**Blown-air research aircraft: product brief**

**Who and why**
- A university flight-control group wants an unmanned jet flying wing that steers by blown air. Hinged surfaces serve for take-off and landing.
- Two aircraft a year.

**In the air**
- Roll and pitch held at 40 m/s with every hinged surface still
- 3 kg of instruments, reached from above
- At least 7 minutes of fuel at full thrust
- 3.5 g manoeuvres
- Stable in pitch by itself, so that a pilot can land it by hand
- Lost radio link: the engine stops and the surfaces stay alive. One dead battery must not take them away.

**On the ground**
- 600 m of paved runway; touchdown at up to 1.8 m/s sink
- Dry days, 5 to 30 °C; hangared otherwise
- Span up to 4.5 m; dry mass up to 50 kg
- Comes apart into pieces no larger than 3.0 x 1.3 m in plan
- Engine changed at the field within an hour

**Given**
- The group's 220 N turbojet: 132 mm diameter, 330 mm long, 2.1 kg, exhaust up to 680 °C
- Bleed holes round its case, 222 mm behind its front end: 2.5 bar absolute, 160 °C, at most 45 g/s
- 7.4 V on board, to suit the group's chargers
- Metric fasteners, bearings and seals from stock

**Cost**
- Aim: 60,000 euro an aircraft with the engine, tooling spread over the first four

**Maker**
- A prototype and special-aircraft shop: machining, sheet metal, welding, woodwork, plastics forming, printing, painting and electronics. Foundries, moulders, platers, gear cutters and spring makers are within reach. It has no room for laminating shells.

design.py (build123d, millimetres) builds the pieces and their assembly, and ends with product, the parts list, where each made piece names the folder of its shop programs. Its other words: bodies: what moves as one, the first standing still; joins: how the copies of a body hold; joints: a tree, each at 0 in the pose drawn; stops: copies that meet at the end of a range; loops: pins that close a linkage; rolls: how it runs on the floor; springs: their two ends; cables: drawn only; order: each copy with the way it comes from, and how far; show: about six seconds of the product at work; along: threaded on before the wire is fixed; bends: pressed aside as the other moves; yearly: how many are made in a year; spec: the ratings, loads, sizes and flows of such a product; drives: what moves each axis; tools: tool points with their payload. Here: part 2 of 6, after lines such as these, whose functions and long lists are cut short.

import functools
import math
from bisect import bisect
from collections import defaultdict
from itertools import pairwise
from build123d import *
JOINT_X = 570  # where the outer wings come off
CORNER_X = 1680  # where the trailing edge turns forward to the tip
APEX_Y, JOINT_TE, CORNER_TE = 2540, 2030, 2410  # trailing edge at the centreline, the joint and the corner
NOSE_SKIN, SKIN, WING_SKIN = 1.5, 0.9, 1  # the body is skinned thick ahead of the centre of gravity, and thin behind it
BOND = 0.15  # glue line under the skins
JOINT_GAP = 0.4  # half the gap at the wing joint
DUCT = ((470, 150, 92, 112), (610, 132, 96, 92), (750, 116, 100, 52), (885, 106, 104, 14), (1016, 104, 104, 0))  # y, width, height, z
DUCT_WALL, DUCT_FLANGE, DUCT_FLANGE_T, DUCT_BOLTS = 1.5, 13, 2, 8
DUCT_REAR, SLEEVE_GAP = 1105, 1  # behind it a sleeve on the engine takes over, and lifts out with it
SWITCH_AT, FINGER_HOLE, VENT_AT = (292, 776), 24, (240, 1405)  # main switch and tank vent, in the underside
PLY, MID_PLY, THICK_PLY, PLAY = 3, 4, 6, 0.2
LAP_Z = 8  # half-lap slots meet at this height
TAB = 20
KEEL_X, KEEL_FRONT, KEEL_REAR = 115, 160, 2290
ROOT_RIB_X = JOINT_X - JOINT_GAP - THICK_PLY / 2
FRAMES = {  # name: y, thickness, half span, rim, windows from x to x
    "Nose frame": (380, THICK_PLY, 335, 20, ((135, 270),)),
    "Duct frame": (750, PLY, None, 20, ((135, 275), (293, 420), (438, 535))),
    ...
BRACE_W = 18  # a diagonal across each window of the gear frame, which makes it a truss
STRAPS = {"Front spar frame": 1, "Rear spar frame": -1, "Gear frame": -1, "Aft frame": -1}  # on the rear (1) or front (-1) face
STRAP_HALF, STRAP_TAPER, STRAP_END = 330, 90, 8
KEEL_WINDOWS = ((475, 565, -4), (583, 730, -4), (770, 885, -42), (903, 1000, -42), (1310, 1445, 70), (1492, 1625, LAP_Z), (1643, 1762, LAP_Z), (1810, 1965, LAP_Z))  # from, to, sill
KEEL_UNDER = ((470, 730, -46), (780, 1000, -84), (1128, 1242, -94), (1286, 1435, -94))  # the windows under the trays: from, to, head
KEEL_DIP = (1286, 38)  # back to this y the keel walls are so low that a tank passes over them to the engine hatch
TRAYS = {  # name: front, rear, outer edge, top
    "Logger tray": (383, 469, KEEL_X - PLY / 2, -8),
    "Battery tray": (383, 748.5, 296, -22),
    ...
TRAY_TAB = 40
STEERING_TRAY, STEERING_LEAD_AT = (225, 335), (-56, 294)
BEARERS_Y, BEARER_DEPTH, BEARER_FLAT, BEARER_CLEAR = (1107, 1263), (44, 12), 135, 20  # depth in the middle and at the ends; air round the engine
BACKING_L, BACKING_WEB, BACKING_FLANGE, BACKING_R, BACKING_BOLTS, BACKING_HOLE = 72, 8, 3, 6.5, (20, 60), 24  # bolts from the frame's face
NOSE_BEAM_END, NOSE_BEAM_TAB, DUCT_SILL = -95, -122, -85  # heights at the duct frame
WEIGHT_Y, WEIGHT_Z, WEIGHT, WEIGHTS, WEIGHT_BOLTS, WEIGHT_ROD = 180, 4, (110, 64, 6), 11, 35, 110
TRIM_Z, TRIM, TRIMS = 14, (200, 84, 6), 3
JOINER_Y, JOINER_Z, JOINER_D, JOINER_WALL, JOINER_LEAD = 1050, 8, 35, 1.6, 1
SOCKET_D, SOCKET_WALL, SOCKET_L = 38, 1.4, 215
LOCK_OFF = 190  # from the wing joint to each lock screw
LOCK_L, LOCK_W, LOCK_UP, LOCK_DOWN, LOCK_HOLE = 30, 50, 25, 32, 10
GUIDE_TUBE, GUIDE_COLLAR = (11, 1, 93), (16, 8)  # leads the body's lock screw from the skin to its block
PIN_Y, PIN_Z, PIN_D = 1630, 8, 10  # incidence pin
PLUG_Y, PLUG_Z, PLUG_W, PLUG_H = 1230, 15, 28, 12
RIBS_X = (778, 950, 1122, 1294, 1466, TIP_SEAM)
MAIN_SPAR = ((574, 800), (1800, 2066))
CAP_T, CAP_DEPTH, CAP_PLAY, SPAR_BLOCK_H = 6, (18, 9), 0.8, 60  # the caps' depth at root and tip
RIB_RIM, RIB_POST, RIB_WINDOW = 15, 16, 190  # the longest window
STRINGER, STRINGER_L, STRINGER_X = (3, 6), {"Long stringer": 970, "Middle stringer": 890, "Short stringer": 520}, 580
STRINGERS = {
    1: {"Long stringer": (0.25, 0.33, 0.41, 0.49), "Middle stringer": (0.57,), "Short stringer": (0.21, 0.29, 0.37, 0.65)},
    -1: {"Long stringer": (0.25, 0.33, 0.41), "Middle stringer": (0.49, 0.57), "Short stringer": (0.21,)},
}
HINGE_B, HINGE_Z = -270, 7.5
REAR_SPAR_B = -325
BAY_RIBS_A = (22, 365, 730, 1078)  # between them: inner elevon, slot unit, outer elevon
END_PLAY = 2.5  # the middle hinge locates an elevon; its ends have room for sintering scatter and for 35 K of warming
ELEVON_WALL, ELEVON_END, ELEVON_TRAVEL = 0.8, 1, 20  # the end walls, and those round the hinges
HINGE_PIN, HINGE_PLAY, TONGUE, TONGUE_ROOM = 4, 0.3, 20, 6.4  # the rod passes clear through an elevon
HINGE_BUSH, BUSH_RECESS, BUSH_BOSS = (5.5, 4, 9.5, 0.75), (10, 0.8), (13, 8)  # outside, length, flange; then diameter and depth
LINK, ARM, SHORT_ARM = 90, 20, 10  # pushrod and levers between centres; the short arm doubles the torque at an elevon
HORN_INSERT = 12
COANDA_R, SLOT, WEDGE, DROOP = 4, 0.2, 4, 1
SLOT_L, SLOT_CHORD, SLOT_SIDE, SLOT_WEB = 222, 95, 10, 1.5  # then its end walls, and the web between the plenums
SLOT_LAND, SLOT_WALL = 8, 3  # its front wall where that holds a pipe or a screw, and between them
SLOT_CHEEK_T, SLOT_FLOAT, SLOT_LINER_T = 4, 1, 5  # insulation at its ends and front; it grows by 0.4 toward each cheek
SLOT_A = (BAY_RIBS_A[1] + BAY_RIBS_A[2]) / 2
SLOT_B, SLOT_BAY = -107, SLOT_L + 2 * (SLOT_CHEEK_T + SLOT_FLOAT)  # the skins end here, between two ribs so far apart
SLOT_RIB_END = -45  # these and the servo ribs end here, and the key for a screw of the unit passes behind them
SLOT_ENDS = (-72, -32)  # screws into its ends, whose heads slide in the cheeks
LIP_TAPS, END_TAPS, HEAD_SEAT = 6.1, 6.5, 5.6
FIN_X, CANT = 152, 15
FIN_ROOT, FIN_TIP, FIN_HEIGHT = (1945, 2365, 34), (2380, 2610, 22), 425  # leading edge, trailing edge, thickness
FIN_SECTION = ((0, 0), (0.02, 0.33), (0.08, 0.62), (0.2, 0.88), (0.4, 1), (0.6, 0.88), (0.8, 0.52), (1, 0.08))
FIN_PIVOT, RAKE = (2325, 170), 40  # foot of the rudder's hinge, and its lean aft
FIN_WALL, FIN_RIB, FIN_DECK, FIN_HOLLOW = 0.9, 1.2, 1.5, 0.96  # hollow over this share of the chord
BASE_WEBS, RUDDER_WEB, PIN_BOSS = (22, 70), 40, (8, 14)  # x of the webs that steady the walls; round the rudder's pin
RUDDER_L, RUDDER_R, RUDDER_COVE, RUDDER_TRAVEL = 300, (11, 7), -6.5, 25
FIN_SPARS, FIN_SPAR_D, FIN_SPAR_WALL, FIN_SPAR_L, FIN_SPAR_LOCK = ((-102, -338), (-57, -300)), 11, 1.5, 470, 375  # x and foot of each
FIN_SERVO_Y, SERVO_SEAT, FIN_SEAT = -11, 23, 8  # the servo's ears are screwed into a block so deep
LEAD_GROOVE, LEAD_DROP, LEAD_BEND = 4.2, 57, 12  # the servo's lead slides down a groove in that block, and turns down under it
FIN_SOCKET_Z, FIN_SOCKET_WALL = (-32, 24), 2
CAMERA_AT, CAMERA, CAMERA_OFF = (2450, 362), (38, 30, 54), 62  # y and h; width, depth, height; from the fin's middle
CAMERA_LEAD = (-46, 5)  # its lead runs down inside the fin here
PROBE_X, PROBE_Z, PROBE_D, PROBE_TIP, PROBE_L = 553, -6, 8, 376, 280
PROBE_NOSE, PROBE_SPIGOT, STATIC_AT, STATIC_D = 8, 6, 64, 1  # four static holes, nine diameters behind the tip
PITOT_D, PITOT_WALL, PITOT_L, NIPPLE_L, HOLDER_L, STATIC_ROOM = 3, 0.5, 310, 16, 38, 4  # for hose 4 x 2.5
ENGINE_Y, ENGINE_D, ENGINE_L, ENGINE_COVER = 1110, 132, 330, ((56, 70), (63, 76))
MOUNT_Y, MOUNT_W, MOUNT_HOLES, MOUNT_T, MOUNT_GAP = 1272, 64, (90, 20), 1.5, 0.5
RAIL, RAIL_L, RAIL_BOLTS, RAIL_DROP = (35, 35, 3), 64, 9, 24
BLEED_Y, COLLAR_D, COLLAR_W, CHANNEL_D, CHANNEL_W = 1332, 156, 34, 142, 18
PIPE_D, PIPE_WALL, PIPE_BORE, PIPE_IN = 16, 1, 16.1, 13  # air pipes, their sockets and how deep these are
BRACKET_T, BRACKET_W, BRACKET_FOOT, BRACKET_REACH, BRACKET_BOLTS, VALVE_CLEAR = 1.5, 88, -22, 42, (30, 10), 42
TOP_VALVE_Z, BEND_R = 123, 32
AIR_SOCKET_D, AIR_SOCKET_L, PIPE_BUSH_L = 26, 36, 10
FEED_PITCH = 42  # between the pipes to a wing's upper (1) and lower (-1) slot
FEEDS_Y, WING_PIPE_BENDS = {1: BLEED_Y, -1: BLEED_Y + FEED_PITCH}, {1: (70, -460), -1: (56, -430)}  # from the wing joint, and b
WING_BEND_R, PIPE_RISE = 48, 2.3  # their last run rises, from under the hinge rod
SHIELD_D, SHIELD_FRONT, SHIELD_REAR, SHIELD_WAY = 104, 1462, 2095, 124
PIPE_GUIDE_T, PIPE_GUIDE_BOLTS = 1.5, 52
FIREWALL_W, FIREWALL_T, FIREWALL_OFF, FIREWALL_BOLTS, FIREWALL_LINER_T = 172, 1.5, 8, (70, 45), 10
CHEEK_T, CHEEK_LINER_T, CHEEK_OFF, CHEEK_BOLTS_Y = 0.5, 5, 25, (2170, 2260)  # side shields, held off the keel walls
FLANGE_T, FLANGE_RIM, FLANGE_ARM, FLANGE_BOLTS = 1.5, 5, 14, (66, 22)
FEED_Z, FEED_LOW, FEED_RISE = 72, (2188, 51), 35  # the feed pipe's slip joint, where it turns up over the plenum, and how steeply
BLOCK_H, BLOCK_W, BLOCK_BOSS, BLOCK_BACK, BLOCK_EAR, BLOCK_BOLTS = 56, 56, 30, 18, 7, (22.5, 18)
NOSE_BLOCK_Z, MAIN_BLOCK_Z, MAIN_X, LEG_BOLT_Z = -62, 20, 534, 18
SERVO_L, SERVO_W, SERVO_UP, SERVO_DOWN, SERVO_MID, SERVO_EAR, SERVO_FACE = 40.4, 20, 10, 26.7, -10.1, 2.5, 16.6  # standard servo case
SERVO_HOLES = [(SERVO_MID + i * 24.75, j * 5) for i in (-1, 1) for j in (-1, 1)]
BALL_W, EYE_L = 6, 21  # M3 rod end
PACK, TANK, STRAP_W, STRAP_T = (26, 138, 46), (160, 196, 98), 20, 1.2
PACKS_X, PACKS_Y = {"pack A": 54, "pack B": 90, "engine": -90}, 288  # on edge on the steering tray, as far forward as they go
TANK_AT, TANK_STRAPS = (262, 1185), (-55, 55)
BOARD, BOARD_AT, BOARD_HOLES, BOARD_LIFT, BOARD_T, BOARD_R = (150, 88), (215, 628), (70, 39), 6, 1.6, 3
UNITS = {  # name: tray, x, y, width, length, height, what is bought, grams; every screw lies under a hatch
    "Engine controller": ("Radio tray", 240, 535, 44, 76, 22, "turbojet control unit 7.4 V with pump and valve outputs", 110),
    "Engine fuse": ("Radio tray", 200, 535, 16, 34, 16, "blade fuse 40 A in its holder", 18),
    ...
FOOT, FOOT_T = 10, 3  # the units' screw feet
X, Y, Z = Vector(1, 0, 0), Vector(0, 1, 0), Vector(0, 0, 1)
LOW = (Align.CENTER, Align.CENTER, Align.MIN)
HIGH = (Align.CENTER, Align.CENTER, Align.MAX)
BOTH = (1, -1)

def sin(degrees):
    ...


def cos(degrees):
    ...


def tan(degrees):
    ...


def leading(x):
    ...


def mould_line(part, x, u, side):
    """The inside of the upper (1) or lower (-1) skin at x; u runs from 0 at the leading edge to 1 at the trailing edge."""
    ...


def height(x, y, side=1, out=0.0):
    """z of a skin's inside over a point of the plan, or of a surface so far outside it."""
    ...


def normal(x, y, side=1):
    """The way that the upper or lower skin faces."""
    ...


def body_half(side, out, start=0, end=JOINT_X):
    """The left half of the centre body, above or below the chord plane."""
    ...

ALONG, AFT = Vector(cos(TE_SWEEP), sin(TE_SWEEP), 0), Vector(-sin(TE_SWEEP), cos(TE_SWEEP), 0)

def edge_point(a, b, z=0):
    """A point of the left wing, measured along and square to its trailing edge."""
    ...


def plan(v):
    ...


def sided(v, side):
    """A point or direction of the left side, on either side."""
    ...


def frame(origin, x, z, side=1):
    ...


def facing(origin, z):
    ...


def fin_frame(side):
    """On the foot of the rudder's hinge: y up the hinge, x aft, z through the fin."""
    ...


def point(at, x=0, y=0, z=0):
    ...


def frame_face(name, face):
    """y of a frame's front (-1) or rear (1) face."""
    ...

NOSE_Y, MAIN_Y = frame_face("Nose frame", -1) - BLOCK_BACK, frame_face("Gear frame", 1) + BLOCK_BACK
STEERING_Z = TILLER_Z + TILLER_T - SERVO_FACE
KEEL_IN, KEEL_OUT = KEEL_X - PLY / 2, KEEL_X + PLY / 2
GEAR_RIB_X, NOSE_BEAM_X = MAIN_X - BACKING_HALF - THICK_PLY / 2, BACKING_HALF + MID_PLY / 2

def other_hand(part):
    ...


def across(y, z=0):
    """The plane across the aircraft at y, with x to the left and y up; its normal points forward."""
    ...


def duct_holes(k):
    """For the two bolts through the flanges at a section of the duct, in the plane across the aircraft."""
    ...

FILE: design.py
def duct(rows, *bolted):
    with BuildPart() as tube:
        for grow, mode in ((DUCT_WALL, Mode.ADD), (0, Mode.SUBTRACT)):
            for y, wide, high, middle in rows:
                with BuildSketch(across(y, middle)):
                    Ellipse(wide / 2 + grow, high / 2 + grow - 0.01)
            loft(mode=mode)
            if grow:
                for (y, wide, high, middle), inward in ((rows[0], -DUCT_FLANGE_T), (rows[-1], DUCT_FLANGE_T)):
                    with BuildSketch(across(y, middle)):
                        Ellipse(wide / 2 + DUCT_FLANGE, high / 2 + DUCT_FLANGE - 0.01)
                    extrude(amount=inward)
        for k in bolted:
            with BuildSketch(across(DUCT[k][0])):
                add(holes(3.4, *duct_holes(k)))
            extrude(amount=4, both=True, mode=Mode.SUBTRACT)
    return tube.part


def make_front_duct():
    return duct([*DUCT[:2], (frame_face("Duct frame", -1), *DUCT[2][1:])], 2)


def make_middle_duct():
    return duct([(frame_face("Duct frame", 1), *DUCT[2][1:]), *DUCT[3:]], 2, 4)


def make_rear_duct():
    """Through the spar frames; it ends ahead of the starter."""
    y, bore = DUCT[-1][:2]
    with BuildPart() as tube:
        with BuildSketch(across(y)):
            Circle(bore / 2 + DUCT_FLANGE)
            cut(*holes(3.4, *duct_holes(4)))
        extrude(amount=y - frame_face("Front spar frame", -1))
        with BuildSketch(across(y)):
            Circle(bore / 2 + DUCT_WALL)
        extrude(amount=y - DUCT_REAR)
        with BuildSketch(across(y)):
            Circle(bore / 2)
        extrude(amount=-300, mode=Mode.SUBTRACT)
    return tube.part


def make_inlet_sleeve():
    """Over the starter, seated on the engine's front cover; z along the engine from the starter's tip."""
    r, front = DUCT[-1][1] / 2, DUCT_REAR + SLEEVE_GAP - ENGINE_Y
    seat = [(x, z - 0.1) for x, z in ENGINE_COVER]
    back = [(x + 0.6, z - DUCT_WALL - 0.2) for x, z in seat[::-1]]
    with BuildPart() as collar:
        add(turned([(r, front), (r, seat[0][1]), *seat, *back, (r + DUCT_WALL, back[-1][1]), (r + DUCT_WALL, front)]))
    return collar.part


# ================================================================ skeleton: plates that stand on a line of the plan, drawn flat with y up
class Web:
    """The line of the plan on which a plate stands."""

    def __init__(self, origin, heading, thick):
        self.origin, self.heading, self.thick = Vector(origin), heading.normalized(), thick
        self.normal = self.heading.cross(Z)

    def edge(self, s, side):
        """The plate's upper or lower edge, a glue line inside the skin."""
        faces = [self.origin + self.heading * s + self.normal * (k * self.thick / 2) for k in BOTH]
        return side * (min(side * height(p.X, p.Y, side) for p in faces) - BOND)

    def outline(self, *stops):
        """From the first stop to the last; those between are kinks in the skin."""
        with BuildSketch(mode=Mode.PRIVATE) as web:
            with BuildLine():
                for start, end in zip(stops, stops[1:]):
                    run = [start + (end - start) * (1 - cos(180 * k / 36)) / 2 for k in range(37)]
                    for side in BOTH:
                        Spline(*[(s, self.edge(s, side)) for s in run])
                for s in (stops[0], stops[-1]):
                    Line((s, self.edge(s, 1)), (s, self.edge(s, -1)))
            make_face()
        return web.sketch

    def window(self, start, end, rim, sill=None, head=None):
        corners = [(s, self.edge(s, -1) + rim if sill is None else sill) for s in (start, end)] + [(s, self.edge(s, 1) - rim if head is None else head) for s in (end, start)]
        with BuildSketch(mode=Mode.PRIVATE) as hole:
            Polygon(*corners, align=None)
            fillet(hole.vertices(), min(16, 0.3 * min(math.dist(a, b) for a, b in zip(corners, corners[1:] + corners[:1]))))
        return hole.sketch

    def meets(self, other):
        """How far along this line the other crosses it."""
        return (other.origin - self.origin).dot(other.normal) / self.heading.dot(other.normal)

    def room(self, other, wide=None):
        """The width of a cut that lets the other plate, or a pipe so wide, pass at its angle."""
        square = abs(self.heading.dot(other.normal))
        return ((wide or other.thick) + self.thick * math.sqrt(max(1 - square**2, 0))) / square + PLAY

    def place(self, side=1):
        x = sided(self.heading, side)
        return frame(sided(self.origin, side), x, x.cross(Z))


def slot(s, wide, opens, floor=LAP_Z):
    """The shape of a slot that is open upward (1) or downward (-1)."""
    return Pos(s, floor + opens * 200) * Rectangle(wide, 400, mode=Mode.PRIVATE)


def cut(*shapes):
    for shape in shapes:
        add(shape, mode=Mode.SUBTRACT)


def holes(d, *centres):
    return [Pos(*c) * Circle(d / 2, mode=Mode.PRIVATE) for c in centres]


def opening(x, y, wide, high):
    return Pos(x, y) * Rectangle(wide, high, mode=Mode.PRIVATE)


def servo_opening(at):
    """The window and the four holes for a servo whose output stands at this place of a sketch."""
    return [at * shape for shape in (opening(SERVO_MID, 0, SERVO_L + 0.5, SERVO_W + 0.5), *holes(3.2, *SERVO_HOLES))]


def plate(sketch, thick):
    with BuildPart() as flat:
        extrude(sketch, amount=thick / 2, both=True)
    return flat.part


def pipe_z(b):
    """Height of the wing's air pipes on their last run, which meets the slot unit in its middle plane."""
    return SLOT_CHORD * sin(DROOP) + (b + COANDA_R + SLOT_CHORD) * tan(PIPE_RISE)


def wing_pipe(level):
    """The corners of the pipe to the upper or lower slot."""
    (x, turn), y = WING_PIPE_BENDS[level], FEEDS_Y[level]
    return [Vector(WING_PIPE_X, y, 0), Vector(JOINT_X + x, y, 0), *[edge_point(SLOT_A + level * FEED_PITCH / 2, b, pipe_z(b)) for b in (turn, SLOT_LAND - SLOT_CHORD - COANDA_R)]]


KEEL = Web((KEEL_X, 0), Y, PLY)
BODY_ROOT, WING_ROOT = Web((ROOT_RIB_X, 0), Y, THICK_PLY), Web((2 * JOINT_X - ROOT_RIB_X, 0), Y, THICK_PLY)
CROSS = {name: Web((0, row[0]), X, row[1]) for name, row in FRAMES.items()}
RIBS = [Web((x, 0), Y, PLY if k else THICK_PLY) for k, x in enumerate(RIBS_X)]
FRONT_SPAR = Web(MAIN_SPAR[0], Vector(MAIN_SPAR[1]) - Vector(MAIN_SPAR[0]), MID_PLY)
CAP = Web(FRONT_SPAR.origin - FRONT_SPAR.normal * (MID_PLY + CAP_T) / 2, FRONT_SPAR.heading, CAP_T)
CAP_ENDS = (CAP.meets(WING_ROOT) + CAP.room(WING_ROOT) / 2, CAP.meets(RIBS[-1]) + 30)
REAR_SPAR = Web(edge_point(0, REAR_SPAR_B), ALONG, MID_PLY)
BAY_RIBS = [Web(edge_point(a, 0), AFT, MID_PLY) for a in BAY_RIBS_A]
SLOT_RIBS_A = [SLOT_A - k * (SLOT_BAY + PLY) / 2 for k in BOTH]
SLOT_RIBS = [Web(edge_point(a, 0), AFT, PLY) for a in SLOT_RIBS_A]
ELEVONS = {"inner": (BAY_RIBS_A[0] + MID_PLY / 2 + END_PLAY, BAY_RIBS_A[1] - MID_PLY / 2 - END_PLAY), "outer": (BAY_RIBS_A[2] + MID_PLY / 2 + END_PLAY, BAY_RIBS_A[3] - MID_PLY / 2 - END_PLAY)}
DRIVEN = {"inner": (BAY_RIBS_A[1], -1), "outer": (BAY_RIBS_A[2], 1)}  # the rib that carries the servo, and the way to its elevon
WING_PIPE_X = JOINT_X - JOINT_GAP - PIPE_IN + 1
WING_PIPES = {level: wing_pipe(level) for level in BOTH}
PIPE_RUNS = [Web(corners[1], Vector(plan(corners[2] - corners[1])), PIPE_D) for corners in WING_PIPES.values()]
PIPE_WAY = 24  # the gap that keeps hot pipes off the wood


def four(x, z):
    return [(i * x, j * z) for i in BOTH for j in BOTH]


RIB_TABS = {  # where a nose beam or a gear rib is tabbed into a frame: x, z, thickness
    "Nose frame": (NOSE_BEAM_X, NOSE_BLOCK_Z, MID_PLY),
    "Duct frame": (NOSE_BEAM_X, NOSE_BEAM_TAB, MID_PLY),
    "Rear spar frame": (GEAR_RIB_X, LAP_Z, THICK_PLY),
    "Gear frame": (GEAR_RIB_X, MAIN_BLOCK_Z, THICK_PLY),
}


def block_holes(x, z):
    return holes(5.5, *[(x + i * BLOCK_BOLTS[0], z + j * BLOCK_BOLTS[1]) for i in BOTH for j in BOTH])


def backing_holes(name, face, z):
    """In a rib, for a backing channel that stands on that face of a frame."""
    return holes(5.1, *[(frame_face(name, face) + face * reach, z + k * BLOCK_BOLTS[1]) for reach in BACKING_BOLTS for k in BOTH])


def braced(web, start, end, rim):
    """A window with a diagonal left standing in it. That rises outward, so that a landing pulls on it and can't buckle it."""
    low, high = (Vector(s, web.edge(s, side) - side * rim) for s, side in ((start, -1), (end, 1)))
    with BuildSketch(mode=Mode.PRIVATE) as room:
        add(web.window(start, end, rim))
        with Locations((low + high) / 2):
            Rectangle(2 * (high - low).length, BRACE_W, rotation=X.get_angle(high - low), mode=Mode.SUBTRACT)
    return room.sketch


def cross_frame(name):
    _, thick, half, rim, windows = FRAMES[name]
    web, end = CROSS[name], half or ROOT_RIB_X - THICK_PLY / 2
    with BuildSketch() as shape:
        add(web.outline(0, end))
        if name == "Nozzle frame" or not half:
            with Locations((end, LAP_Z)):
                Rectangle(2 * (PLY if half else THICK_PLY) - 0.4, TAB)
        if name != "Nozzle frame":
            cut(slot(KEEL_X, PLY + PLAY, -1), *[braced(web, a, b, rim) if name == "Gear frame" else web.window(a, b, rim) for a, b in windows])
        if name in RIB_TABS:
            x, z, wide = RIB_TABS[name]
            cut(opening(x, z, wide + 2 * PLAY, TAB + PLAY))
        mirror(about=Plane.YZ)
        if name == "Nose frame":
            with Locations((0, 160)):
                RectangleRounded(204, 210, 30, mode=Mode.SUBTRACT)  # the intake lifts out with its hatch
            with Locations((0, 8)):
                RectangleRounded(170, 50, 16, mode=Mode.SUBTRACT)
            cut(*block_holes(0, NOSE_BLOCK_Z))
        elif name == "Duct frame":
            with Locations((0, DUCT[2][3])):
                Ellipse(DUCT[2][1] / 2, DUCT[2][2] / 2, mode=Mode.SUBTRACT)
            cut(web.window(-92, 92, rim, DUCT_SILL, -22), web.window(-92, 92, rim, sill=126), *holes(3.4, *duct_holes(2)))
        elif "spar" in name:
            Circle(DUCT[-1][1] / 2 + DUCT_WALL + 0.1, mode=Mode.SUBTRACT)
            cut(web.window(-88, 88, rim, head=-80), web.window(-88, 88, rim, sill=85))
            if name == "Front spar frame":
                cut(*holes(4.5, *duct_holes(4)))
        else:
            Circle(SHIELD_WAY / 2, mode=Mode.SUBTRACT)
            if name == "Gear frame":
                cut(*block_holes(MAIN_X, MAIN_BLOCK_Z), *block_holes(-MAIN_X, MAIN_BLOCK_Z), *holes(VALVE_CLEAR, (0, TOP_VALVE_Z)))
                cut(*holes(4.5, *[(BRACKET_BOLTS[1], TOP_VALVE_Z + k * BRACKET_BOLTS[0]) for k in BOTH]), web.window(-88, 88, rim, head=-84))
                cut(*holes(3.4, *four(PIPE_GUIDE_BOLTS, PIPE_GUIDE_BOLTS)))
            elif name == "Fin frame":
                cut(*holes(AIR_SOCKET_D + 0.1, (0, FEED_Z)))
            else:
                cut(slot(0, PIPE_WAY, 1, 78 if name == "Aft frame" else 0))  # the nozzle's air passes
            if name == "Nozzle frame":
                RectangleRounded(2 * FLANGE_BOLTS[0] + 28, 2 * FLANGE_BOLTS[1] + 24, 12, mode=Mode.SUBTRACT)  # clear of the nozzle's screws
                cut(*holes(4.5, *four(*FIREWALL_BOLTS)))
    return plate(shape.sketch, thick)


def make_nose_frame():
    return cross_frame("Nose frame")


def make_duct_frame():
    return cross_frame("Duct frame")


def make_front_spar_frame():
    return cross_frame("Front spar frame")


def make_rear_spar_frame():
    return cross_frame("Rear spar frame")


def make_gear_frame():
    return cross_frame("Gear frame")


def make_aft_frame():
    return cross_frame("Aft frame")


def make_fin_frame():
    return cross_frame("Fin frame")


def make_nozzle_frame():
    return cross_frame("Nozzle frame")


STRAP_WEBS = {name: Web((0, FRAMES[name][0] + face * FRAMES[name][1]), X, FRAMES[name][1]) for name, face in STRAPS.items()}


def strap_top(name, x):
    rim = FRAMES[name][3]
    return STRAP_WEBS[name].edge(x, -1) + min(rim, STRAP_END + (rim - STRAP_END) * (STRAP_HALF - x) / STRAP_TAPER)


def frame_strap(name):
    """Follows the belly, and tapers at its ends."""
    web, full = STRAP_WEBS[name], STRAP_HALF - STRAP_TAPER
    with BuildSketch() as shape:
        with BuildLine():
            Spline(*[(x, web.edge(x, -1)) for x in range(0, STRAP_HALF + 1, 15)])
            Spline(*[(x, strap_top(name, x)) for x in range(0, full + 1, 15)])
            Polyline(*[(x, strap_top(name, x)) for x in (full, STRAP_HALF)], (STRAP_HALF, web.edge(STRAP_HALF, -1)))
            Line((0, web.edge(0, -1)), (0, strap_top(name, 0)))
        make_face()
        mirror(about=Plane.YZ)
    return plate(shape.sketch, web.thick)


def make_front_spar_frame_strap():
    return frame_strap("Front spar frame")


def make_rear_spar_frame_strap():
    return frame_strap("Rear spar frame")


def make_gear_frame_strap():
    return frame_strap("Gear frame")


def make_aft_frame_strap():
    return frame_strap("Aft frame")


BEARER_TOP = TRAYS["Tank tray"][3] - PLY


def make_tank_bearer():
    end = TRAYS["Tank tray"][2]
    half = [(BEARER_FLAT, BEARER_TOP - BEARER_DEPTH[0]), (end, BEARER_TOP - BEARER_DEPTH[1]), (end, BEARER_TOP)]
    with BuildSketch() as shape:
        Polygon(*half, *[(-x, z) for x, z in half[::-1]], align=None)
        Circle(ENGINE_D / 2 + BEARER_CLEAR, mode=Mode.SUBTRACT)
    return plate(shape.sketch, MID_PLY)


def tray_tabs(name):
    front, rear = TRAYS[name][:2]
    return (front + 55, rear - 55) if rear - front > 200 else ((front + rear) / 2,)

def make_keel_wall():
    with BuildSketch() as shape:
        add(KEEL.outline(KEEL_FRONT, KEEL_REAR))
        cut(*[slot(y, thick + PLAY, 1) for name, (y, thick, *_) in FRAMES.items() if name != "Nozzle frame"])
        cut(*[KEEL.window(a, b, 22, sill) for a, b, sill in KEEL_WINDOWS], KEEL.window(225, 355, 20, -18))
        cut(*[KEEL.window(a, b, 22, head=head) for a, b, head in KEEL_UNDER])
        cut(*[slot(web.origin.Y, web.thick + PLAY, -1, strap_top(name, KEEL_OUT) + PLAY) for name, web in STRAP_WEBS.items()])
        cut(*[opening(y, BEARER_TOP - BEARER_DEPTH[0] / 2, MID_PLY + PLAY, BEARER_DEPTH[0] + PLAY) for y in BEARERS_Y])
        dip = FRAMES["Rear spar frame"][0] - THICK_PLY / 2
        with Locations(((dip + KEEL_DIP[0]) / 2, KEEL_DIP[1] + 200)):
            RectangleRounded(KEEL_DIP[0] - dip, 400, THICK_PLY, mode=Mode.SUBTRACT)
        for name in ("Battery tray", "Fuel tray", "Tank tray"):
            cut(*[opening(y, TRAYS[name][3] - PLY / 2 + PLAY / 2, TRAY_TAB + PLAY, PLY + PLAY) for y in tray_tabs(name)])
        cut(opening(STEERING_TRAY[1] - TRAY_TAB, STEERING_Z - PLY / 2 + PLAY / 2, TRAY_TAB + PLAY, PLY + PLAY))
        cut(*[opening(y, LAP_Z, THICK_PLY + PLAY, TAB + PLAY) for y in (WEIGHT_Y, FRAMES["Nozzle frame"][0])])
        cut(*holes(VALVE_CLEAR, (BLEED_Y, 0)), *holes(4.5, *[(BLEED_Y + k * BRACKET_BOLTS[0], BRACKET_BOLTS[1]) for k in BOTH]))
        cut(*holes(5.5, *[(MOUNT_Y + k * RAIL_BOLTS, -RAIL_DROP) for k in BOTH]), *holes(3.4, *[(y, 0) for y in CHEEK_BOLTS_Y]))
    return plate(shape.sketch, PLY)


WEIGHT_HOLES = [(k * WEIGHT_BOLTS, WEIGHT_Z) for k in BOTH]


def make_weight_frame():
    with BuildSketch() as shape:
        add([opening(0, WEIGHT_Z, 2 * KEEL_IN, WEIGHT[1] + 8), opening(0, LAP_Z, 2 * KEEL_OUT - 0.4, TAB)])
        cut(*holes(6.5, *WEIGHT_HOLES))
    return plate(shape.sketch, THICK_PLY)


def weight(size, z):
    with BuildSketch() as shape:
        with Locations((0, z)):
            RectangleRounded(*size[:2], 8)
        cut(*holes(6.5, *WEIGHT_HOLES))
    return plate(shape.sketch, size[2])


def make_nose_weight():
    """One of the stack ahead of the weight frame."""
    return weight(WEIGHT, WEIGHT_Z)


def make_trim_weight():
    """One of the stack behind the weight frame; their number sets the balance."""
    return weight(TRIM, TRIM_Z)


GEAR_RIB, NOSE_BEAM = Web((GEAR_RIB_X, 0), Y, THICK_PLY), Web((NOSE_BEAM_X, 0), Y, MID_PLY)


def rib_tabs(*names):
    return [opening(FRAMES[name][0], RIB_TABS[name][1], FRAMES[name][1] + 0.2, TAB) for name in names]


def make_gear_rib():
    """With the body's root rib it leads a main leg's moment forward to the rear spar frame."""
    with BuildSketch() as shape:
        add(GEAR_RIB.outline(frame_face("Rear spar frame", 1), frame_face("Gear frame", -1)))
        add(rib_tabs("Rear spar frame", "Gear frame"))
        cut(*[GEAR_RIB.window(a, b, 22) for a, b in ((1110, 1192), (1210, 1295))], *holes(PIPE_WAY + 4, *[(y, 0) for y in FEEDS_Y.values()]))
        cut(*backing_holes("Gear frame", -1, MAIN_BLOCK_Z))
    return plate(shape.sketch, THICK_PLY)


def make_nose_beam():
    """Leads the nose leg's moment aft to the duct frame, and carries the logger's tray."""
    front, rear, (_, ledge, _, top) = frame_face("Nose frame", 1), frame_face("Duct frame", -1), TRAYS["Logger tray"]
    with BuildSketch() as shape:
        add(NOSE_BEAM.outline(front, rear))
        Polygon((front, -200), (rear, -200), (rear, NOSE_BEAM_END), (ledge, top - PLY), (front, top - PLY), align=None, mode=Mode.INTERSECT)
        add(rib_tabs("Nose frame", "Duct frame"))
        cut(*backing_holes("Nose frame", 1, NOSE_BLOCK_Z))
    return plate(shape.sketch, MID_PLY)


def root_rib(web, windows):
    with BuildSketch() as shape:
        add(web.outline(leading(JOINT_X) + 22, JOINT_TE - 50))
        cut(*holes(SOCKET_D + 0.1, (JOINER_Y, JOINER_Z)), *holes(AIR_SOCKET_D + 0.1, *[(y, 0) for y in FEEDS_Y.values()]), *holes(PIN_D + 0.2, (PIN_Y, PIN_Z)))
        cut(opening(PLUG_Y, PLUG_Z, PLUG_W + PLAY, PLUG_H + PLAY), *[web.window(a, b, 20) for a, b in windows])
        if web is BODY_ROOT:
            cut(*[opening(y, LAP_Z, max(thick, MID_PLY) + 1.5 * PLAY, TAB + PLAY) for y, thick, half, *_ in FRAMES.values() if not half])
            cut(*backing_holes("Gear frame", -1, MAIN_BLOCK_Z))
        else:
            cut(*[opening(web.meets(spar), LAP_Z, web.room(spar), TAB + PLAY) for spar in (FRONT_SPAR, REAR_SPAR)])
            cut(*holes(9, (web.meets(Web(edge_point(0, HINGE_B), ALONG, 0)), HINGE_Z)))  # the hinge rod goes in here
    return plate(shape.sketch, THICK_PLY)


def make_body_root_rib():
    return root_rib(BODY_ROOT, ((770, 995), (1105, 1195), (1530, 1595), (1665, 1720)))


def make_wing_root_rib():
    return root_rib(WING_ROOT, ((680, 765), (1110, 1195), (1400, 1480), (1498, 1595)))  # the third clears the backing channel's bolts


def cap_floor(s, side):
    """The inner edge of the upper or lower spar cap."""
    return CAP.edge(s, side) - side * (CAP_DEPTH[0] + (CAP_DEPTH[1] - CAP_DEPTH[0]) * (s - CAP_ENDS[0]) / (CAP_ENDS[1] - CAP_ENDS[0]))


def bays(start, end):
    """Even windows with posts between them."""
    count = math.ceil((end - start) / RIB_WINDOW)
    pitch = (end - start + RIB_POST) / count
    return [(start + k * pitch, start + (k + 1) * pitch - RIB_POST) for k in range(count)]


def stringer_place(share, level, side=1):
    """On the middle of a stringer's inner end: z along it, x toward the skin."""
    start, end = (Vector(x, *mould_line("wing", x, math.sqrt(share), level)) for x in (STRINGER_X, CORNER_X))
    along, out = (end - start).normalized(), normal(start.X, start.Y, level)
    return frame(start - out * (BOND + STRINGER[1] / 2), out - along * out.dot(along), along, side)


def stringer(name):
    with BuildPart() as strip:
        Box(*STRINGER[::-1], STRINGER_L[name], align=LOW)
    return strip.part


def make_long_stringer():
    return stringer("Long stringer")


def make_middle_stringer():
    return stringer("Middle stringer")


def make_short_stringer():
    return stringer("Short stringer")


def stringers(level):
    """Name and share of the chord of each under the upper or lower skin."""
    return [(name, share) for name, shares in STRINGERS[level].items() for share in shares]


def stringer_notches(web, level):
    for name, share in stringers(level):
        start, end = (point(stringer_place(share, level), z=z) for z in (0, STRINGER_L[name]))
        if end.X > web.origin.X:
            at, run = start + (end - start) * (web.origin.X - start.X) / (end.X - start.X), Web(start, Vector(plan(end - start)), STRINGER[0] + 2 * PLAY)
            yield slot(at.Y, web.room(run), level, at.Z - level * (STRINGER[1] / 2 + 2 * PLAY))


def wing_rib(k):
    web = RIBS[k]
    nose, spar, rear = leading(RIBS_X[k]) + 16, web.meets(FRONT_SPAR), web.meets(REAR_SPAR)
    pipes = [web.meets(run) for run in PIPE_RUNS if RIBS_X[k] < WING_PIPES[1][2].X]
    behind = spar + 35 if k else JOINER_Y + 70
    spans = [(nose + 45, spar - 30), *(bays(behind, pipes[0] - 35) + bays(pipes[1] + 35, rear - 25) if pipes else bays(behind, rear - 25))]
    with BuildSketch() as shape:
        add(web.outline(nose, rear + 12))
        cut(slot(spar, web.room(FRONT_SPAR), -1), slot(rear, web.room(REAR_SPAR), -1), *[web.window(a, b, RIB_RIM) for a, b in spans])
        cut(*[slot(web.meets(CAP), web.room(CAP), side, cap_floor(CAP.meets(web), side) - side * CAP_PLAY) for side in BOTH])
        cut(*[slot(s, web.room(run, PIPE_WAY), -1, PIPE_WAY / 2) for s, run in zip(pipes, PIPE_RUNS)])
        cut(*stringer_notches(web, 1), *stringer_notches(web, -1))
        if not k:
            cut(*holes(SOCKET_D + 0.1, (JOINER_Y, JOINER_Z)))
    return plate(shape.sketch, web.thick)


def make_wing_rib_1():
    return wing_rib(0)


def make_wing_rib_2():
    return wing_rib(1)


def make_wing_rib_3():
    return wing_rib(2)


def make_wing_rib_4():
    return wing_rib(3)


def make_wing_rib_5():
    return wing_rib(4)


def make_wing_rib_6():
    return wing_rib(5)


def spar_blank(web, end):
    """A spar from its tab in the root rib to its end, slotted for the ribs."""
    root, reach = web.meets(WING_ROOT), web.room(WING_ROOT) / 2
    with BuildSketch(mode=Mode.PRIVATE) as shape:
        add(web.outline(root + reach, web.meets(Web((CORNER_X, 0), Y, 0)), end))
        tip = root + reach - THICK_PLY / web.heading.X + 0.3
        with Locations(((tip + root + reach + 2) / 2, LAP_Z)):
            Rectangle(root + reach + 2 - tip, TAB)
        cut(*[slot(web.meets(rib), web.room(rib), 1) for rib in RIBS])
    return shape.sketch


def make_main_spar():
    """Solid in the root bay, where it levers on the joiner."""
    stops = [FRONT_SPAR.meets(rib) for rib in RIBS]
    with BuildSketch() as shape:
        add(spar_blank(FRONT_SPAR, math.dist(*MAIN_SPAR)))
        cut(*[FRONT_SPAR.window(a + 45, b - 45, 26 - 3 * k) for k, (a, b) in enumerate(zip(stops, stops[1:]))])
    return plate(shape.sketch, MID_PLY)


def spar_cap(side):
    """On the main spar's rear face, unbroken through the ribs."""
    run = [CAP_ENDS[0] + (CAP_ENDS[1] - CAP_ENDS[0]) * k / 12 for k in range(13)]
    with BuildSketch() as shape:
        with BuildLine():
            Spline(*[(s, CAP.edge(s, side)) for s in run])
            Spline(*[(s, cap_floor(s, side)) for s in run])
            for s in CAP_ENDS:
                Line((s, CAP.edge(s, side)), (s, cap_floor(s, side)))
        make_face()
    return plate(shape.sketch, CAP_T)


def make_upper_spar_cap():
    return spar_cap(1)


def make_lower_spar_cap():
    return spar_cap(-1)


def make_spar_block():
    """Fills the corner between main spar, first rib and lock block; origin in the middle of the lock block's front face."""
    face = Web(FRONT_SPAR.origin - FRONT_SPAR.normal * (MID_PLY / 2 + 0.05), FRONT_SPAR.heading, 0)
    ends = [(x, Web((JOINT_X + LOCK_OFF + x, JOINER_Y - LOCK_W / 2), Y, 0).meets(face)) for x in (-LOCK_L / 2, LOCK_L / 2)]
    with BuildSketch() as shape:
        Polygon(*ends, (LOCK_L / 2, 0), (-LOCK_L / 2, 0), align=None)
        offset(shape.sketch, amount=-4, mode=Mode.SUBTRACT)
    return plate(shape.sketch, SPAR_BLOCK_H)


def link_a(name):
    """Where an elevon's pushrod runs."""
    rib, toward = DRIVEN[name]
    return rib + toward * (MID_PLY / 2 + SERVO_FACE + BALL_W / 2)


def make_rear_spar():
    with BuildSketch() as shape:
        add(spar_blank(REAR_SPAR, BAY_RIBS_A[3] + 14))
        cut(*[slot(a, MID_PLY + PLAY, 1) for a in BAY_RIBS_A], *holes(PIPE_WAY, *[(SLOT_A + k * FEED_PITCH / 2, pipe_z(REAR_SPAR_B)) for k in BOTH]))
        cut(*[slot(link_a(name), 14, 1, HINGE_Z + ARM - 9) for name in ELEVONS])
        cut(*[opening(sum(ends) / 2, HINGE_Z, MID_PLY + PLAY, TONGUE + PLAY) for ends in ELEVONS.values()])
        cut(*[opening(a, LAP_Z, PLY + PLAY, TAB + PLAY) for a in SLOT_RIBS_A])
    return plate(shape.sketch, MID_PLY)


def slot_frame(side):
    """The slot unit's place: y aft along its middle plane."""
    aft = sided(AFT * cos(DROOP) - Z * sin(DROOP), side)
    up = sided(Z * cos(DROOP) + AFT * sin(DROOP), side)
    return frame(sided(edge_point(SLOT_A, -COANDA_R), side), aft.cross(up), up)


SLOT_END_HOLES = [(-COANDA_R + y * cos(DROOP), -y * sin(DROOP)) for y in SLOT_ENDS]


def bay_rib(k):
    """The ribs beside the elevons; the two in the middle carry a servo, and let a key through to the slot unit."""
    web = BAY_RIBS[k]
    with BuildSketch() as shape:
        if k in (1, 2):
            add(web.outline(HINGE_B - LINK - 52, SLOT_RIB_END))
            cut(*servo_opening(Pos(HINGE_B - LINK, HINGE_Z + ARM - SHORT_ARM)), *holes(HEAD_SEAT + 1, SLOT_END_HOLES[0]))
        else:
            add(web.outline(REAR_SPAR_B - 14, -40))
        cut(slot(REAR_SPAR_B, MID_PLY + PLAY, -1), *holes(HINGE_BUSH[0], (HINGE_B, HINGE_Z)), web.window(HINGE_B + 25, -150, 11))
    return plate(shape.sketch, MID_PLY)


def make_slot_rib():
    """Tabbed into the rear spar at each end of the slot unit. The hinge rod and the pipes' warm air pass through its window."""
    front = REAR_SPAR_B + MID_PLY / 2
    with BuildSketch() as shape:
        add(SLOT_RIBS[0].outline(front, SLOT_RIB_END))
        add(SLOT_RIBS[1].outline(front, SLOT_RIB_END), mode=Mode.INTERSECT)
        add(opening(REAR_SPAR_B + PLAY, LAP_Z, MID_PLY, TAB))
        cut(SLOT_RIBS[0].window(HINGE_B - 30, -150, 11), *holes(HEAD_SEAT + 1, SLOT_END_HOLES[0]))
    return plate(shape.sketch, PLY)


def make_slot_cheek():
    """Bonded on a slot rib; it carries the hot slot unit, keeps it off the wood and lets it grow."""
    low, high = (side * min(side * web.edge(SLOT_B, side) for web in SLOT_RIBS) for side in (-1, 1))
    with BuildSketch() as shape:
        Polygon((SLOT_B, low), (-1, -COANDA_R - 1), (-1, COANDA_R + 1), (SLOT_B, high), align=None)
        cut(*holes(HEAD_SEAT, *SLOT_END_HOLES))
    return plate(shape.sketch, SLOT_CHEEK_T)


def make_root_bay_rib():
    return bay_rib(0)


def make_inner_servo_rib():
    return bay_rib(1)


def make_outer_servo_rib():
    return bay_rib(2)


def make_tip_bay_rib():
    return bay_rib(3)


def make_hinge_tongue():
    """The middle hinge of an elevon; origin on the hinge line."""
    spar = REAR_SPAR_B - HINGE_B
    with BuildSketch() as shape:
        with Locations(((spar - MID_PLY / 2) / 2, 0)):
            Rectangle(MID_PLY / 2 - spar, TONGUE)
        Circle(TONGUE / 2)
        face = spar + MID_PLY / 2
        Polygon((face, -TONGUE), (face + 14, -TONGUE / 2), (face + 14, TONGUE / 2), (face, TONGUE), align=None)
        cut(*holes(HINGE_BUSH[0], (0, 0)))
    return plate(shape.sketch, MID_PLY)


def unit_place(name):
    """In the plan of its tray; the logger lies across the aircraft."""
    _, x, y, *_ = UNITS[name]
    return Location((x, y), 0 if x else 90)


def unit_screws(name):
    return [plan(point(unit_place(name), y=k * (UNITS[name][4] + FOOT) / 2)) for k in BOTH]


def strap_slots(x, y, wide):
    return [opening(x + k * (wide + STRAP_T) / 2, y, 4, STRAP_W + 2) for k in BOTH]


BOARD_SCREWS = [(BOARD_AT[0] + i * BOARD_HOLES[0], BOARD_AT[1] + j * BOARD_HOLES[1]) for i in BOTH for j in BOTH]


def tray(name):
    """Between two frames, with tabs into the keel wall."""
    front, rear, outer, _ = TRAYS[name]
    with BuildSketch() as shape:
        add(opening((KEEL_OUT + outer) / 2, (front + rear) / 2, outer - KEEL_OUT, rear - front))
        add([opening(KEEL_OUT, y, 2 * PLY - 0.4, TRAY_TAB) for y in tray_tabs(name)])
        cut(*holes(3.4, *[p for unit, row in UNITS.items() if row[0] == name for p in unit_screws(unit)]))
        if name == "Battery tray":
            cut(*holes(3.4, *BOARD_SCREWS))
            with Locations(BOARD_AT):
                RectangleRounded(110, 56, 12, mode=Mode.SUBTRACT)
        if name == "Computer tray":
            cut(*holes(6.2, SWITCH_AT))
        if name == "Tank tray":
            cut(*[s for y in TANK_STRAPS for s in strap_slots(TANK_AT[0], TANK_AT[1] + y, TANK[0])])
            with Locations(TANK_AT):
                RectangleRounded(90, 70, 20, mode=Mode.SUBTRACT)
    return plate(shape.sketch, PLY)


def make_battery_tray():
    return tray("Battery tray")


def make_radio_tray():
    return tray("Radio tray")


def make_computer_tray():
    return tray("Computer tray")


def make_fuel_tray():
    return tray("Fuel tray")


def make_tank_tray():
    return tray("Tank tray")


def make_logger_tray():
    """On the nose beams between the keel walls, under the intake."""
    front, rear, half, _ = TRAYS["Logger tray"]
    with BuildSketch() as shape:
        add(opening(0, (front + rear) / 2, 2 * half, rear - front))
        cut(*holes(3.4, *unit_screws("Data logger")))
    return plate(shape.sketch, PLY)


def make_steering_tray():
    """Carries the packs too."""
    front, rear = STEERING_TRAY
    with BuildSketch() as shape:
        add(opening(0, (front + rear) / 2, 2 * KEEL_IN, rear - front))
        add(opening(0, rear - TRAY_TAB, 2 * KEEL_OUT - 0.4, TRAY_TAB))
        cut(*servo_opening(Pos(0, NOSE_Y - LINK)), *holes(20, STEERING_LEAD_AT))
        cut(*[s for x in PACKS_X.values() for s in strap_slots(x, PACKS_Y, PACK[0])])
    return plate(shape.sketch, PLY)


# ================================================================ wing joint
def tube(d, wall, length, cross_holes=()):
    """Along z from 0, with holes for the lock screws along x."""
    with BuildPart() as pipe:
        Cylinder(d / 2, length, align=LOW)
        Cylinder(d / 2 - wall, length, align=LOW, mode=Mode.SUBTRACT)
        for z in cross_holes:
            with Locations(Location((0, 0, z), (0, 90, 0))):
                Cylinder(2.6, d + 2, mode=Mode.SUBTRACT)
    return pipe.part


def make_wing_joiner():
    """Stays screwed in the wing, which sets its length and turn."""
    with BuildPart() as joiner:
        add(tube(JOINER_D, JOINER_WALL, 2 * SOCKET_L, (SOCKET_L - LOCK_OFF, SOCKET_L + LOCK_OFF)))
        chamfer(joiner.edges().filter_by(GeomType.CIRCLE).filter_by(lambda e: e.radius > JOINER_D / 2 - 0.1), JOINER_LEAD)
    return joiner.part


def make_joiner_socket():
    """Stands proud of its root rib. The two sockets butt as the wing goes home, and the lock holes then line up."""
    return tube(SOCKET_D, SOCKET_WALL, SOCKET_L, (LOCK_OFF,))


def make_screw_guide():
    return tube(*GUIDE_TUBE)


def make_lock_block():
    """Holds a socket's inner end and takes the lock screw."""
    with BuildPart() as block:
        with Locations((0, 0, -LOCK_DOWN)):
            Box(LOCK_L, LOCK_W, LOCK_UP + LOCK_DOWN, align=LOW)
        chamfer(block.edges().filter_by(Axis.X), 9)
        Cylinder(SOCKET_D / 2 + 0.1, LOCK_L, rotation=(0, 90, 0), mode=Mode.SUBTRACT)
        Cylinder(2.7, 100, mode=Mode.SUBTRACT)
        with Locations((0, 0, LOCK_UP)):
            Cylinder(GUIDE_COLLAR[0] / 2, GUIDE_COLLAR[1], align=LOW)
            Cylinder(GUIDE_TUBE[0] / 2 + 0.1, GUIDE_COLLAR[1], align=LOW, mode=Mode.SUBTRACT)
            Cone(2.7, 3.4, 1.2, align=HIGH, mode=Mode.SUBTRACT)
        with Locations((0, 0, -LOCK_DOWN)):
            Cylinder(3, 8, align=LOW, mode=Mode.SUBTRACT)
    return block.part


def make_pin_boss():
    with BuildPart() as boss:
        Cylinder(20, 3, align=LOW)
        Cone(12, 9, 19, align=LOW)
        Hole(PIN_D / 2 + 0.1, 40)
    return boss.part


# ================================================================ elevons: x along the hinge, y aft from it
def elevon_body(start, end, wall=0):
    with BuildPart(mode=Mode.PRIVATE) as body:
        for a in (start, (start + end) / 2, end):
            run = [(-HINGE_B - 14 * bool(wall)) * k / 6 for k in range(7)]
            top, bottom = ([(y, height(*plan(edge_point(a, HINGE_B + y)), side, WING_SKIN) - side * wall - HINGE_Z) for y in run] for side in BOTH)
            nose = ((bottom[0][1] - top[0][1]) / 2, (top[0][1] + bottom[0][1]) / 2)
            with BuildSketch(Plane.YZ.offset(a)):
                with BuildLine():
                    ThreePointArc(bottom[0], nose, top[0])
                    Spline(*top)
                    Line(top[-1], bottom[-1])
                    Spline(*bottom[::-1])
                make_face()
        loft()
    return body.part


def fan(start, end, z, r, spread):
    """Room between two stations for a bar of half height r that swings about a pin at height z and leaves through the nose."""
    with BuildPart(mode=Mode.PRIVATE) as room:
        with BuildSketch(Plane.YZ.offset(min(start, end))):
            with Locations((0, z)):
                Circle(r)
                lips = [(r * sin(spread), k * r * cos(spread)) for k in BOTH]
                Polygon(lips[0], *[(y - 50 * cos(spread), h + math.copysign(50 * sin(spread), h)) for y, h in lips], lips[1], align=None)
        extrude(amount=abs(end - start))
    return room.part


BUSH_SEAT = HINGE_BUSH[1] + 1.5  # reamed so deep


def bush_seats(name, sunk, side=1):
    """On the hinge, so far inside each end of an elevon, with z outward."""
    return [facing((side * (a - k * sunk), 0, 0), X * side * k) for a, k in zip(ELEVONS[name], (-1, 1))]


@functools.cache
def elevon(name):
    start, end = ELEVONS[name]
    (rib, toward), middle = DRIVEN[name], (start + end) / 2
    floor, outside = link_a(name) + toward * BALL_W / 2, rib - toward * 5  # the rod end's recess
    with BuildPart(mode=Mode.PRIVATE) as hollow:
        add(elevon_body(start + ELEVON_END, end - ELEVON_END, ELEVON_WALL))
        with Locations(Location((middle, 0, 0), (0, 90, 0))):
            Cylinder((HINGE_PIN + HINGE_PLAY) / 2 + ELEVON_END, end - start, mode=Mode.SUBTRACT)  # hinge tube
        with Locations(*bush_seats(name, 0)):
            Cylinder(BUSH_BOSS[0] / 2, BUSH_BOSS[1], align=HIGH, mode=Mode.SUBTRACT)
        with Locations((middle, 0, 0), (middle, 130, 0)):
            Box(end - start, ELEVON_WALL, 100, mode=Mode.SUBTRACT)  # spars
        with Locations((middle, 130, 0)):
            with GridLocations((end - start) / 4, 0, 3, 1):
                Box(ELEVON_WALL, 400, 100, mode=Mode.SUBTRACT)  # ribs
        with Locations((middle, -12, 0)):
            Box(TONGUE_ROOM + 2 * ELEVON_END, 54, 100, mode=Mode.SUBTRACT)
        with Locations(((floor + toward * 4 + outside) / 2, -15, 25)):
            Box(abs(floor + toward * 4 - outside), 52, 64, mode=Mode.SUBTRACT)
        with Locations((floor, 0, ARM - 5)):
            Box(2 * (HORN_INSERT + 3), 14, 40, mode=Mode.SUBTRACT)  # round the insert, from the hinge tube to the skin
    with BuildPart() as flap:
        add(elevon_body(start, end))
        add(hollow.part, mode=Mode.SUBTRACT)
        add(fan(middle - TONGUE_ROOM / 2, middle + TONGUE_ROOM / 2, 0, TONGUE / 2 + 1.5, ELEVON_TRAVEL + 2), mode=Mode.SUBTRACT)
        add(fan(floor + toward * 0.8, outside, ARM, 7, ELEVON_TRAVEL + 3), mode=Mode.SUBTRACT)
        with Locations(facing((floor, 0, ARM), X * -toward)):
            Cylinder(3.6, 2, align=HIGH)
        with Locations(Location((middle, 0, 0), (0, 90, 0))):
            Cylinder((HINGE_PIN + HINGE_PLAY) / 2, 400, mode=Mode.SUBTRACT)
        with Locations(*bush_seats(name, 0)):
            CounterBoreHole(HINGE_BUSH[0] / 2, BUSH_RECESS[0] / 2, BUSH_RECESS[1], BUSH_SEAT)
        with Locations(facing((floor, 0, ARM), X * -toward)):
            Cylinder(2, HORN_INSERT + 0.5, align=HIGH, mode=Mode.SUBTRACT)  # insert
        with Locations(*[Location((middle, y, z), (0, 90, 0)) for y, z in ((-16, -12), (65, -2), (160, -5))]):
            Cylinder(5, 400, mode=Mode.SUBTRACT)  # the powder's way out
    return flap.part


def make_left_inner_elevon():
    return elevon("inner")


def make_right_inner_elevon():
    return other_hand(elevon("inner"))


def make_left_outer_elevon():
    return elevon("outer")


def make_right_outer_elevon():
    return other_hand(elevon("outer"))


HINGE_ROD_L, ROD_STOP_A = 1171, BAY_RIBS_A[3] + MID_PLY / 2
HINGE_ROD_LEAD = 1.7  # the point on its outer end finds the bushes inside the closed wing


def make_hinge_rod():
    """Carries both elevons of a wing. It lies between its stop and the body's root rib, and pulls out once the wing is off."""
    with BuildPart() as rod:
        Cylinder(HINGE_PIN / 2, HINGE_ROD_L, align=LOW)
        chamfer(rod.edges().sort_by(Axis.Z)[0], HINGE_ROD_LEAD)
    return rod.part


def make_rod_stop():
    with BuildSketch() as stop:
        Circle(10)
    return plate(stop.sketch, PLY)


# ================================================================ fins, in the frame of the rudder's hinge
FIN_PLAN = Rot(0, 0, RAKE) * Pos(-FIN_PIVOT[0], -FIN_PIVOT[1], 0)  # from y and h


@functools.cache
def fin_body(inset=0):
    with BuildPart(mode=Mode.PRIVATE) as body:
        for h in (0, FIN_HEIGHT - 1.5 * max(inset, 0)):
            front, rear, thick = (a + (b - a) * h / FIN_HEIGHT for a, b in zip(FIN_ROOT, FIN_TIP))
            half = [(front + (rear - front) * s + 2 * inset * (1 - s) ** 4, thick / 2 * share - inset if s else 0) for s, share in FIN_SECTION]
            lines = [Edge.make_spline([Vector(y, side * n) for y, n in half], parameters=[math.sqrt(s) for s, _ in FIN_SECTION]) for side in BOTH]
            if inset > 0:
                lines = [line.trim(0, FIN_HOLLOW) for line in lines]
            with BuildSketch(Plane(FIN_PLAN * Location(Plane.XZ.offset(-h)))):
                with BuildLine():
                    add(lines)
                    Line(*[line @ 1 for line in lines])
                make_face()
        loft()
    return body.part


def slab(x0, x1, y0, y1, thick=100):
    return Pos((x0 + x1) / 2, (y0 + y1) / 2) * Box(x1 - x0, y1 - y0, thick, mode=Mode.PRIVATE)


def up_hinge(x, y, z=0):
    return Location((x, y, z), (-90, 0, 0))


def rudder_nose(grow):
    return up_hinge(0, 0) * Cone(RUDDER_R[0] + grow, RUDDER_R[1] + grow, RUDDER_L + 1, align=LOW, mode=Mode.PRIVATE)


def spar_rods(d, extra=0):
    return [up_hinge(x, foot - 5) * Cylinder(d / 2, FIN_SPAR_L + 6 + extra, align=LOW, mode=Mode.PRIVATE) for x, foot in FIN_SPARS]


def fin_webs(*stations, thick=FIN_WALL):
    """From wall to wall, along the hinge."""
    return [slab(x - thick / 2, x + thick / 2, -500, 500) for x in stations]


def spar_sleeves(extra=0):
    """Each with the rib that ties it to both walls."""
    return [*spar_rods(FIN_SPAR_D + 0.2 + 2 * FIN_RIB, extra), *fin_webs(*[x for x, _ in FIN_SPARS], thick=FIN_RIB)]


def pin_boss(y):
    """Round the rudder's pin, from y upward, with a web to both walls."""
    d, long = PIN_BOSS
    return [up_hinge(0, y) * Cylinder(d / 2, long, align=LOW, mode=Mode.PRIVATE), slab(-FIN_RIB / 2, FIN_RIB, y, y + long)]

@functools.cache
def make_left_fin_base():
    """Sits on the upper skin and holds the rudder's servo."""
    deck, wall = fin_frame(1).inverse(), SERVO_MID - 20.5
    with BuildPart(mode=Mode.PRIVATE) as hollow:
        add(fin_body(FIN_WALL))
        cut(slab(-400, 400, -FIN_DECK, 500), slab(-42, BASE_WEBS[0], -SERVO_SEAT, 0), *spar_sleeves(), *fin_webs(*BASE_WEBS))
    with BuildPart() as base:
        add(fin_body())
        cut(slab(-400, 400, 0, 500), hollow.part, deck * body_half(1, SKIN + 0.8), deck * Pos(FIN_X, 2200, 1) * Box(200, 800, 100, align=HIGH, mode=Mode.PRIVATE))
        cut(*spar_rods(FIN_SPAR_D + 0.2))
        cut(slab(SERVO_MID - 28, SERVO_MID + 28, FIN_SERVO_Y, 1, SERVO_W + 0.6), slab(wall, 2 * SERVO_MID - wall, FIN_SERVO_Y - 27.5, 0, SERVO_W + 0.4))
        with Locations(*[up_hinge(x, FIN_SERVO_Y, z) for x, z in SERVO_HOLES]):
            Cylinder(1.15, 9, align=HIGH, mode=Mode.SUBTRACT)
        with BuildSketch(Plane.XZ):
            with Locations((wall, 0)):
                SlotOverall(2 * LEAD_GROOVE, LEAD_GROOVE)
        extrude(amount=SERVO_SEAT + 1, mode=Mode.SUBTRACT)
        with Locations(up_hinge(CAMERA_LEAD[0], 0, CAMERA_LEAD[1])):
            Cylinder(2.5, 10, mode=Mode.SUBTRACT)
    return base.part


def make_right_fin_base():
    with BuildPart() as base:
        add(mirror(make_left_fin_base(), Plane.XY, mode=Mode.PRIVATE))
    return base.part


def make_fin_top():
    """Slides over the spars, carries the rudder's upper pin, and is screwed to both spars."""
    locks = [(x, foot + FIN_SPAR_LOCK) for x, foot in FIN_SPARS]
    with BuildPart(mode=Mode.PRIVATE) as hollow:
        add(fin_body(FIN_WALL))
        cut(slab(-400, 400, -500, FIN_DECK), slab(RUDDER_COVE - FIN_WALL, 400, 0, RUDDER_L + 1 + FIN_DECK), rudder_nose(1 + FIN_WALL))
        cut(*spar_sleeves(2), *pin_boss(RUDDER_L))
        with Locations(*locks):
            Cylinder(6, 60, mode=Mode.SUBTRACT)
    with BuildPart() as top:
        add(fin_body())
        cut(slab(-400, 400, -500, 0), slab(RUDDER_COVE, 400, -1, RUDDER_L + 1), rudder_nose(1), hollow.part, *spar_rods(FIN_SPAR_D + 0.2))
        with Locations(up_hinge(0, RUDDER_L)):
            Cylinder(1.6, 10, align=LOW, mode=Mode.SUBTRACT)
        with Locations(*[(x, y, FIN_SEAT) for x, y in locks]):
            Cylinder(3.2, 20, align=LOW, mode=Mode.SUBTRACT)
            Cylinder(1.7, 16, align=HIGH, mode=Mode.SUBTRACT)
        with Locations(up_hinge(-120, 0), up_hinge(-80, 0), up_hinge(CAMERA_LEAD[0], 0, CAMERA_LEAD[1])):
            Cylinder(3, 8, mode=Mode.SUBTRACT)  # the powder's way out
        with Locations(FIN_PLAN * Pos(*CAMERA_AT)):
            Cylinder(2, 20, align=HIGH, mode=Mode.SUBTRACT)  # for the camera's lead
    return top.part


RUDDER_SEAT = FIN_SERVO_Y + SERVO_FACE + 4  # under the head of the screw into the servo's arm


def make_rudder():
    with BuildPart(mode=Mode.PRIVATE) as hollow:
        add(fin_body(FIN_WALL))
        cut(slab(-400, FIN_WALL, -500, 500))
        add(rudder_nose(-FIN_WALL))
        cut(slab(-400, 400, -500, 1 + FIN_DECK), slab(-400, 400, RUDDER_L - FIN_DECK, 600), slab(-400, 30, 0, RUDDER_SEAT))
        cut(*fin_webs(RUDDER_WEB), *pin_boss(RUDDER_L - PIN_BOSS[1]))
    with BuildPart() as rudder:
        add(fin_body())
        cut(slab(-400, 0, -500, 600))
        add(rudder_nose(0))
        cut(slab(-400, 400, -500, 1), slab(-400, 400, RUDDER_L, 600), hollow.part)
        with BuildSketch(Plane.XZ):
            with Locations((ARM / 2, 0)):
                SlotOverall(ARM + 10.4, 10.4)
        extrude(amount=-(FIN_SERVO_Y + SERVO_FACE), mode=Mode.SUBTRACT)
        with Locations(up_hinge(ARM, 0)):
            Cylinder(1.7, 20, align=LOW, mode=Mode.SUBTRACT)
        with Locations(up_hinge(ARM, RUDDER_L), up_hinge(60, 0)):
            Cylinder(3.2, 10, mode=Mode.SUBTRACT)  # for the driver and the powder
        with Locations(*[facing((RUDDER_WEB, y, 0), X) for y in (20, RUDDER_L - 20)]):
            Cylinder(3.2, 2 * FIN_WALL, mode=Mode.SUBTRACT)
        with Locations(up_hinge(0, RUDDER_L)):
            Cylinder(1.6, 12, align=HIGH, mode=Mode.SUBTRACT)
    return rudder.part


def make_fin_spar():
    with BuildPart() as spar:
        Cylinder(FIN_SPAR_D / 2, FIN_SPAR_L, align=LOW)
        Cylinder(FIN_SPAR_D / 2 - FIN_SPAR_WALL, FIN_SPAR_L, align=LOW, mode=Mode.SUBTRACT)
        with Locations(Location((0, 0, FIN_SPAR_LOCK), (0, 90, 0))):
            Cylinder(1.5, 20, mode=Mode.SUBTRACT)  # M3
    return spar.part


@functools.cache
def make_left_fin_socket():
    """In the corner of keel wall and fin frame; drawn in the aircraft's frame."""
    front, (low, high), long, t = frame_face("Fin frame", 1), FIN_SOCKET_Z, 165, FIN_SOCKET_WALL
    corner = (Align.MIN, Align.MIN, Align.MIN)
    with BuildPart() as socket:
        add([fin_frame(1) * up_hinge(x, foot - 20) * Cylinder(FIN_SPAR_D / 2 + 0.1 + t, 120, align=LOW, mode=Mode.PRIVATE) for x, foot in FIN_SPARS])
        with Locations((KEEL_OUT, front, low)):
            Box(56, long, high - low, align=corner, mode=Mode.INTERSECT)
            Box(t, long, high - low, align=corner)
            Box(56, t, high - low, align=corner)
            Box(40, long, t, align=corner)
        with Locations((KEEL_OUT, front, high - t)):
            Box(56, long, t, align=corner)
        add([fin_frame(1) * up_hinge(x, foot) * Cylinder(FIN_SPAR_D / 2 + 0.1, 150, align=LOW, mode=Mode.PRIVATE) for x, foot in FIN_SPARS], mode=Mode.SUBTRACT)
    return socket.part


def make_right_fin_socket():
    return other_hand(make_left_fin_socket())


CAMERA_FOOT = fin_frame(1) * FIN_PLAN * Pos(*CAMERA_AT)
CAMERA_PLACE = Pos(point(CAMERA_FOOT, z=-CAMERA_OFF))


def make_camera_mount():
    """A pad bonded on the left fin's inner face, a stem, and a cage; origin in the camera's middle."""
    wide, deep, high = CAMERA
    foot = CAMERA_PLACE.inverse() * CAMERA_FOOT
    with BuildPart() as mount:
        with Locations(foot * Location((0, 0, -10), -RAKE)):
            Box(30, 56, 10)
        with Locations(foot * Location((0, 0, -14), -RAKE)):
            Box(16, 24, CAMERA_OFF - 14 - wide / 2 + 3, align=HIGH)
        with BuildSketch(Plane.XZ):
            RectangleRounded(wide + 6.4, high + 6.4, 7)
        extrude(amount=deep / 2 - 4, both=True)
        with BuildSketch(Plane.XZ):
            RectangleRounded(wide + 0.4, high + 0.4, 4)
        extrude(amount=deep, both=True, mode=Mode.SUBTRACT)
        with Locations((0, 0, -high / 2)):
            Cylinder(2.2, 10, mode=Mode.SUBTRACT)
        with Locations(foot):
            Cylinder(2.5, CAMERA_OFF, align=HIGH, mode=Mode.SUBTRACT)
        add(CAMERA_PLACE.inverse() * fin_frame(1) * fin_body(-0.1), mode=Mode.SUBTRACT)
    return mount.part


STATIC_WAYS = (X, Y, -X, -Y)


def make_probe():
    """The outer tube, which takes the static pressure; along z from its front."""
    with BuildPart() as probe:
        add(tube(PROBE_D, 1, PROBE_L))
        with Locations(*[facing((0, 0, STATIC_AT), v) for v in STATIC_WAYS]):
            Cylinder(STATIC_D / 2, PROBE_D, align=LOW, mode=Mode.SUBTRACT)
    return probe.part


PROBE_NOSE_PROFILE = [(PITOT_D / 2 + 0.5, 0), (PROBE_D / 2, PROBE_NOSE - 2), (PROBE_D / 2, PROBE_NOSE), (PROBE_D / 2 - 1.05, PROBE_NOSE), (PROBE_D / 2 - 1.05, PROBE_NOSE + PROBE_SPIGOT)]
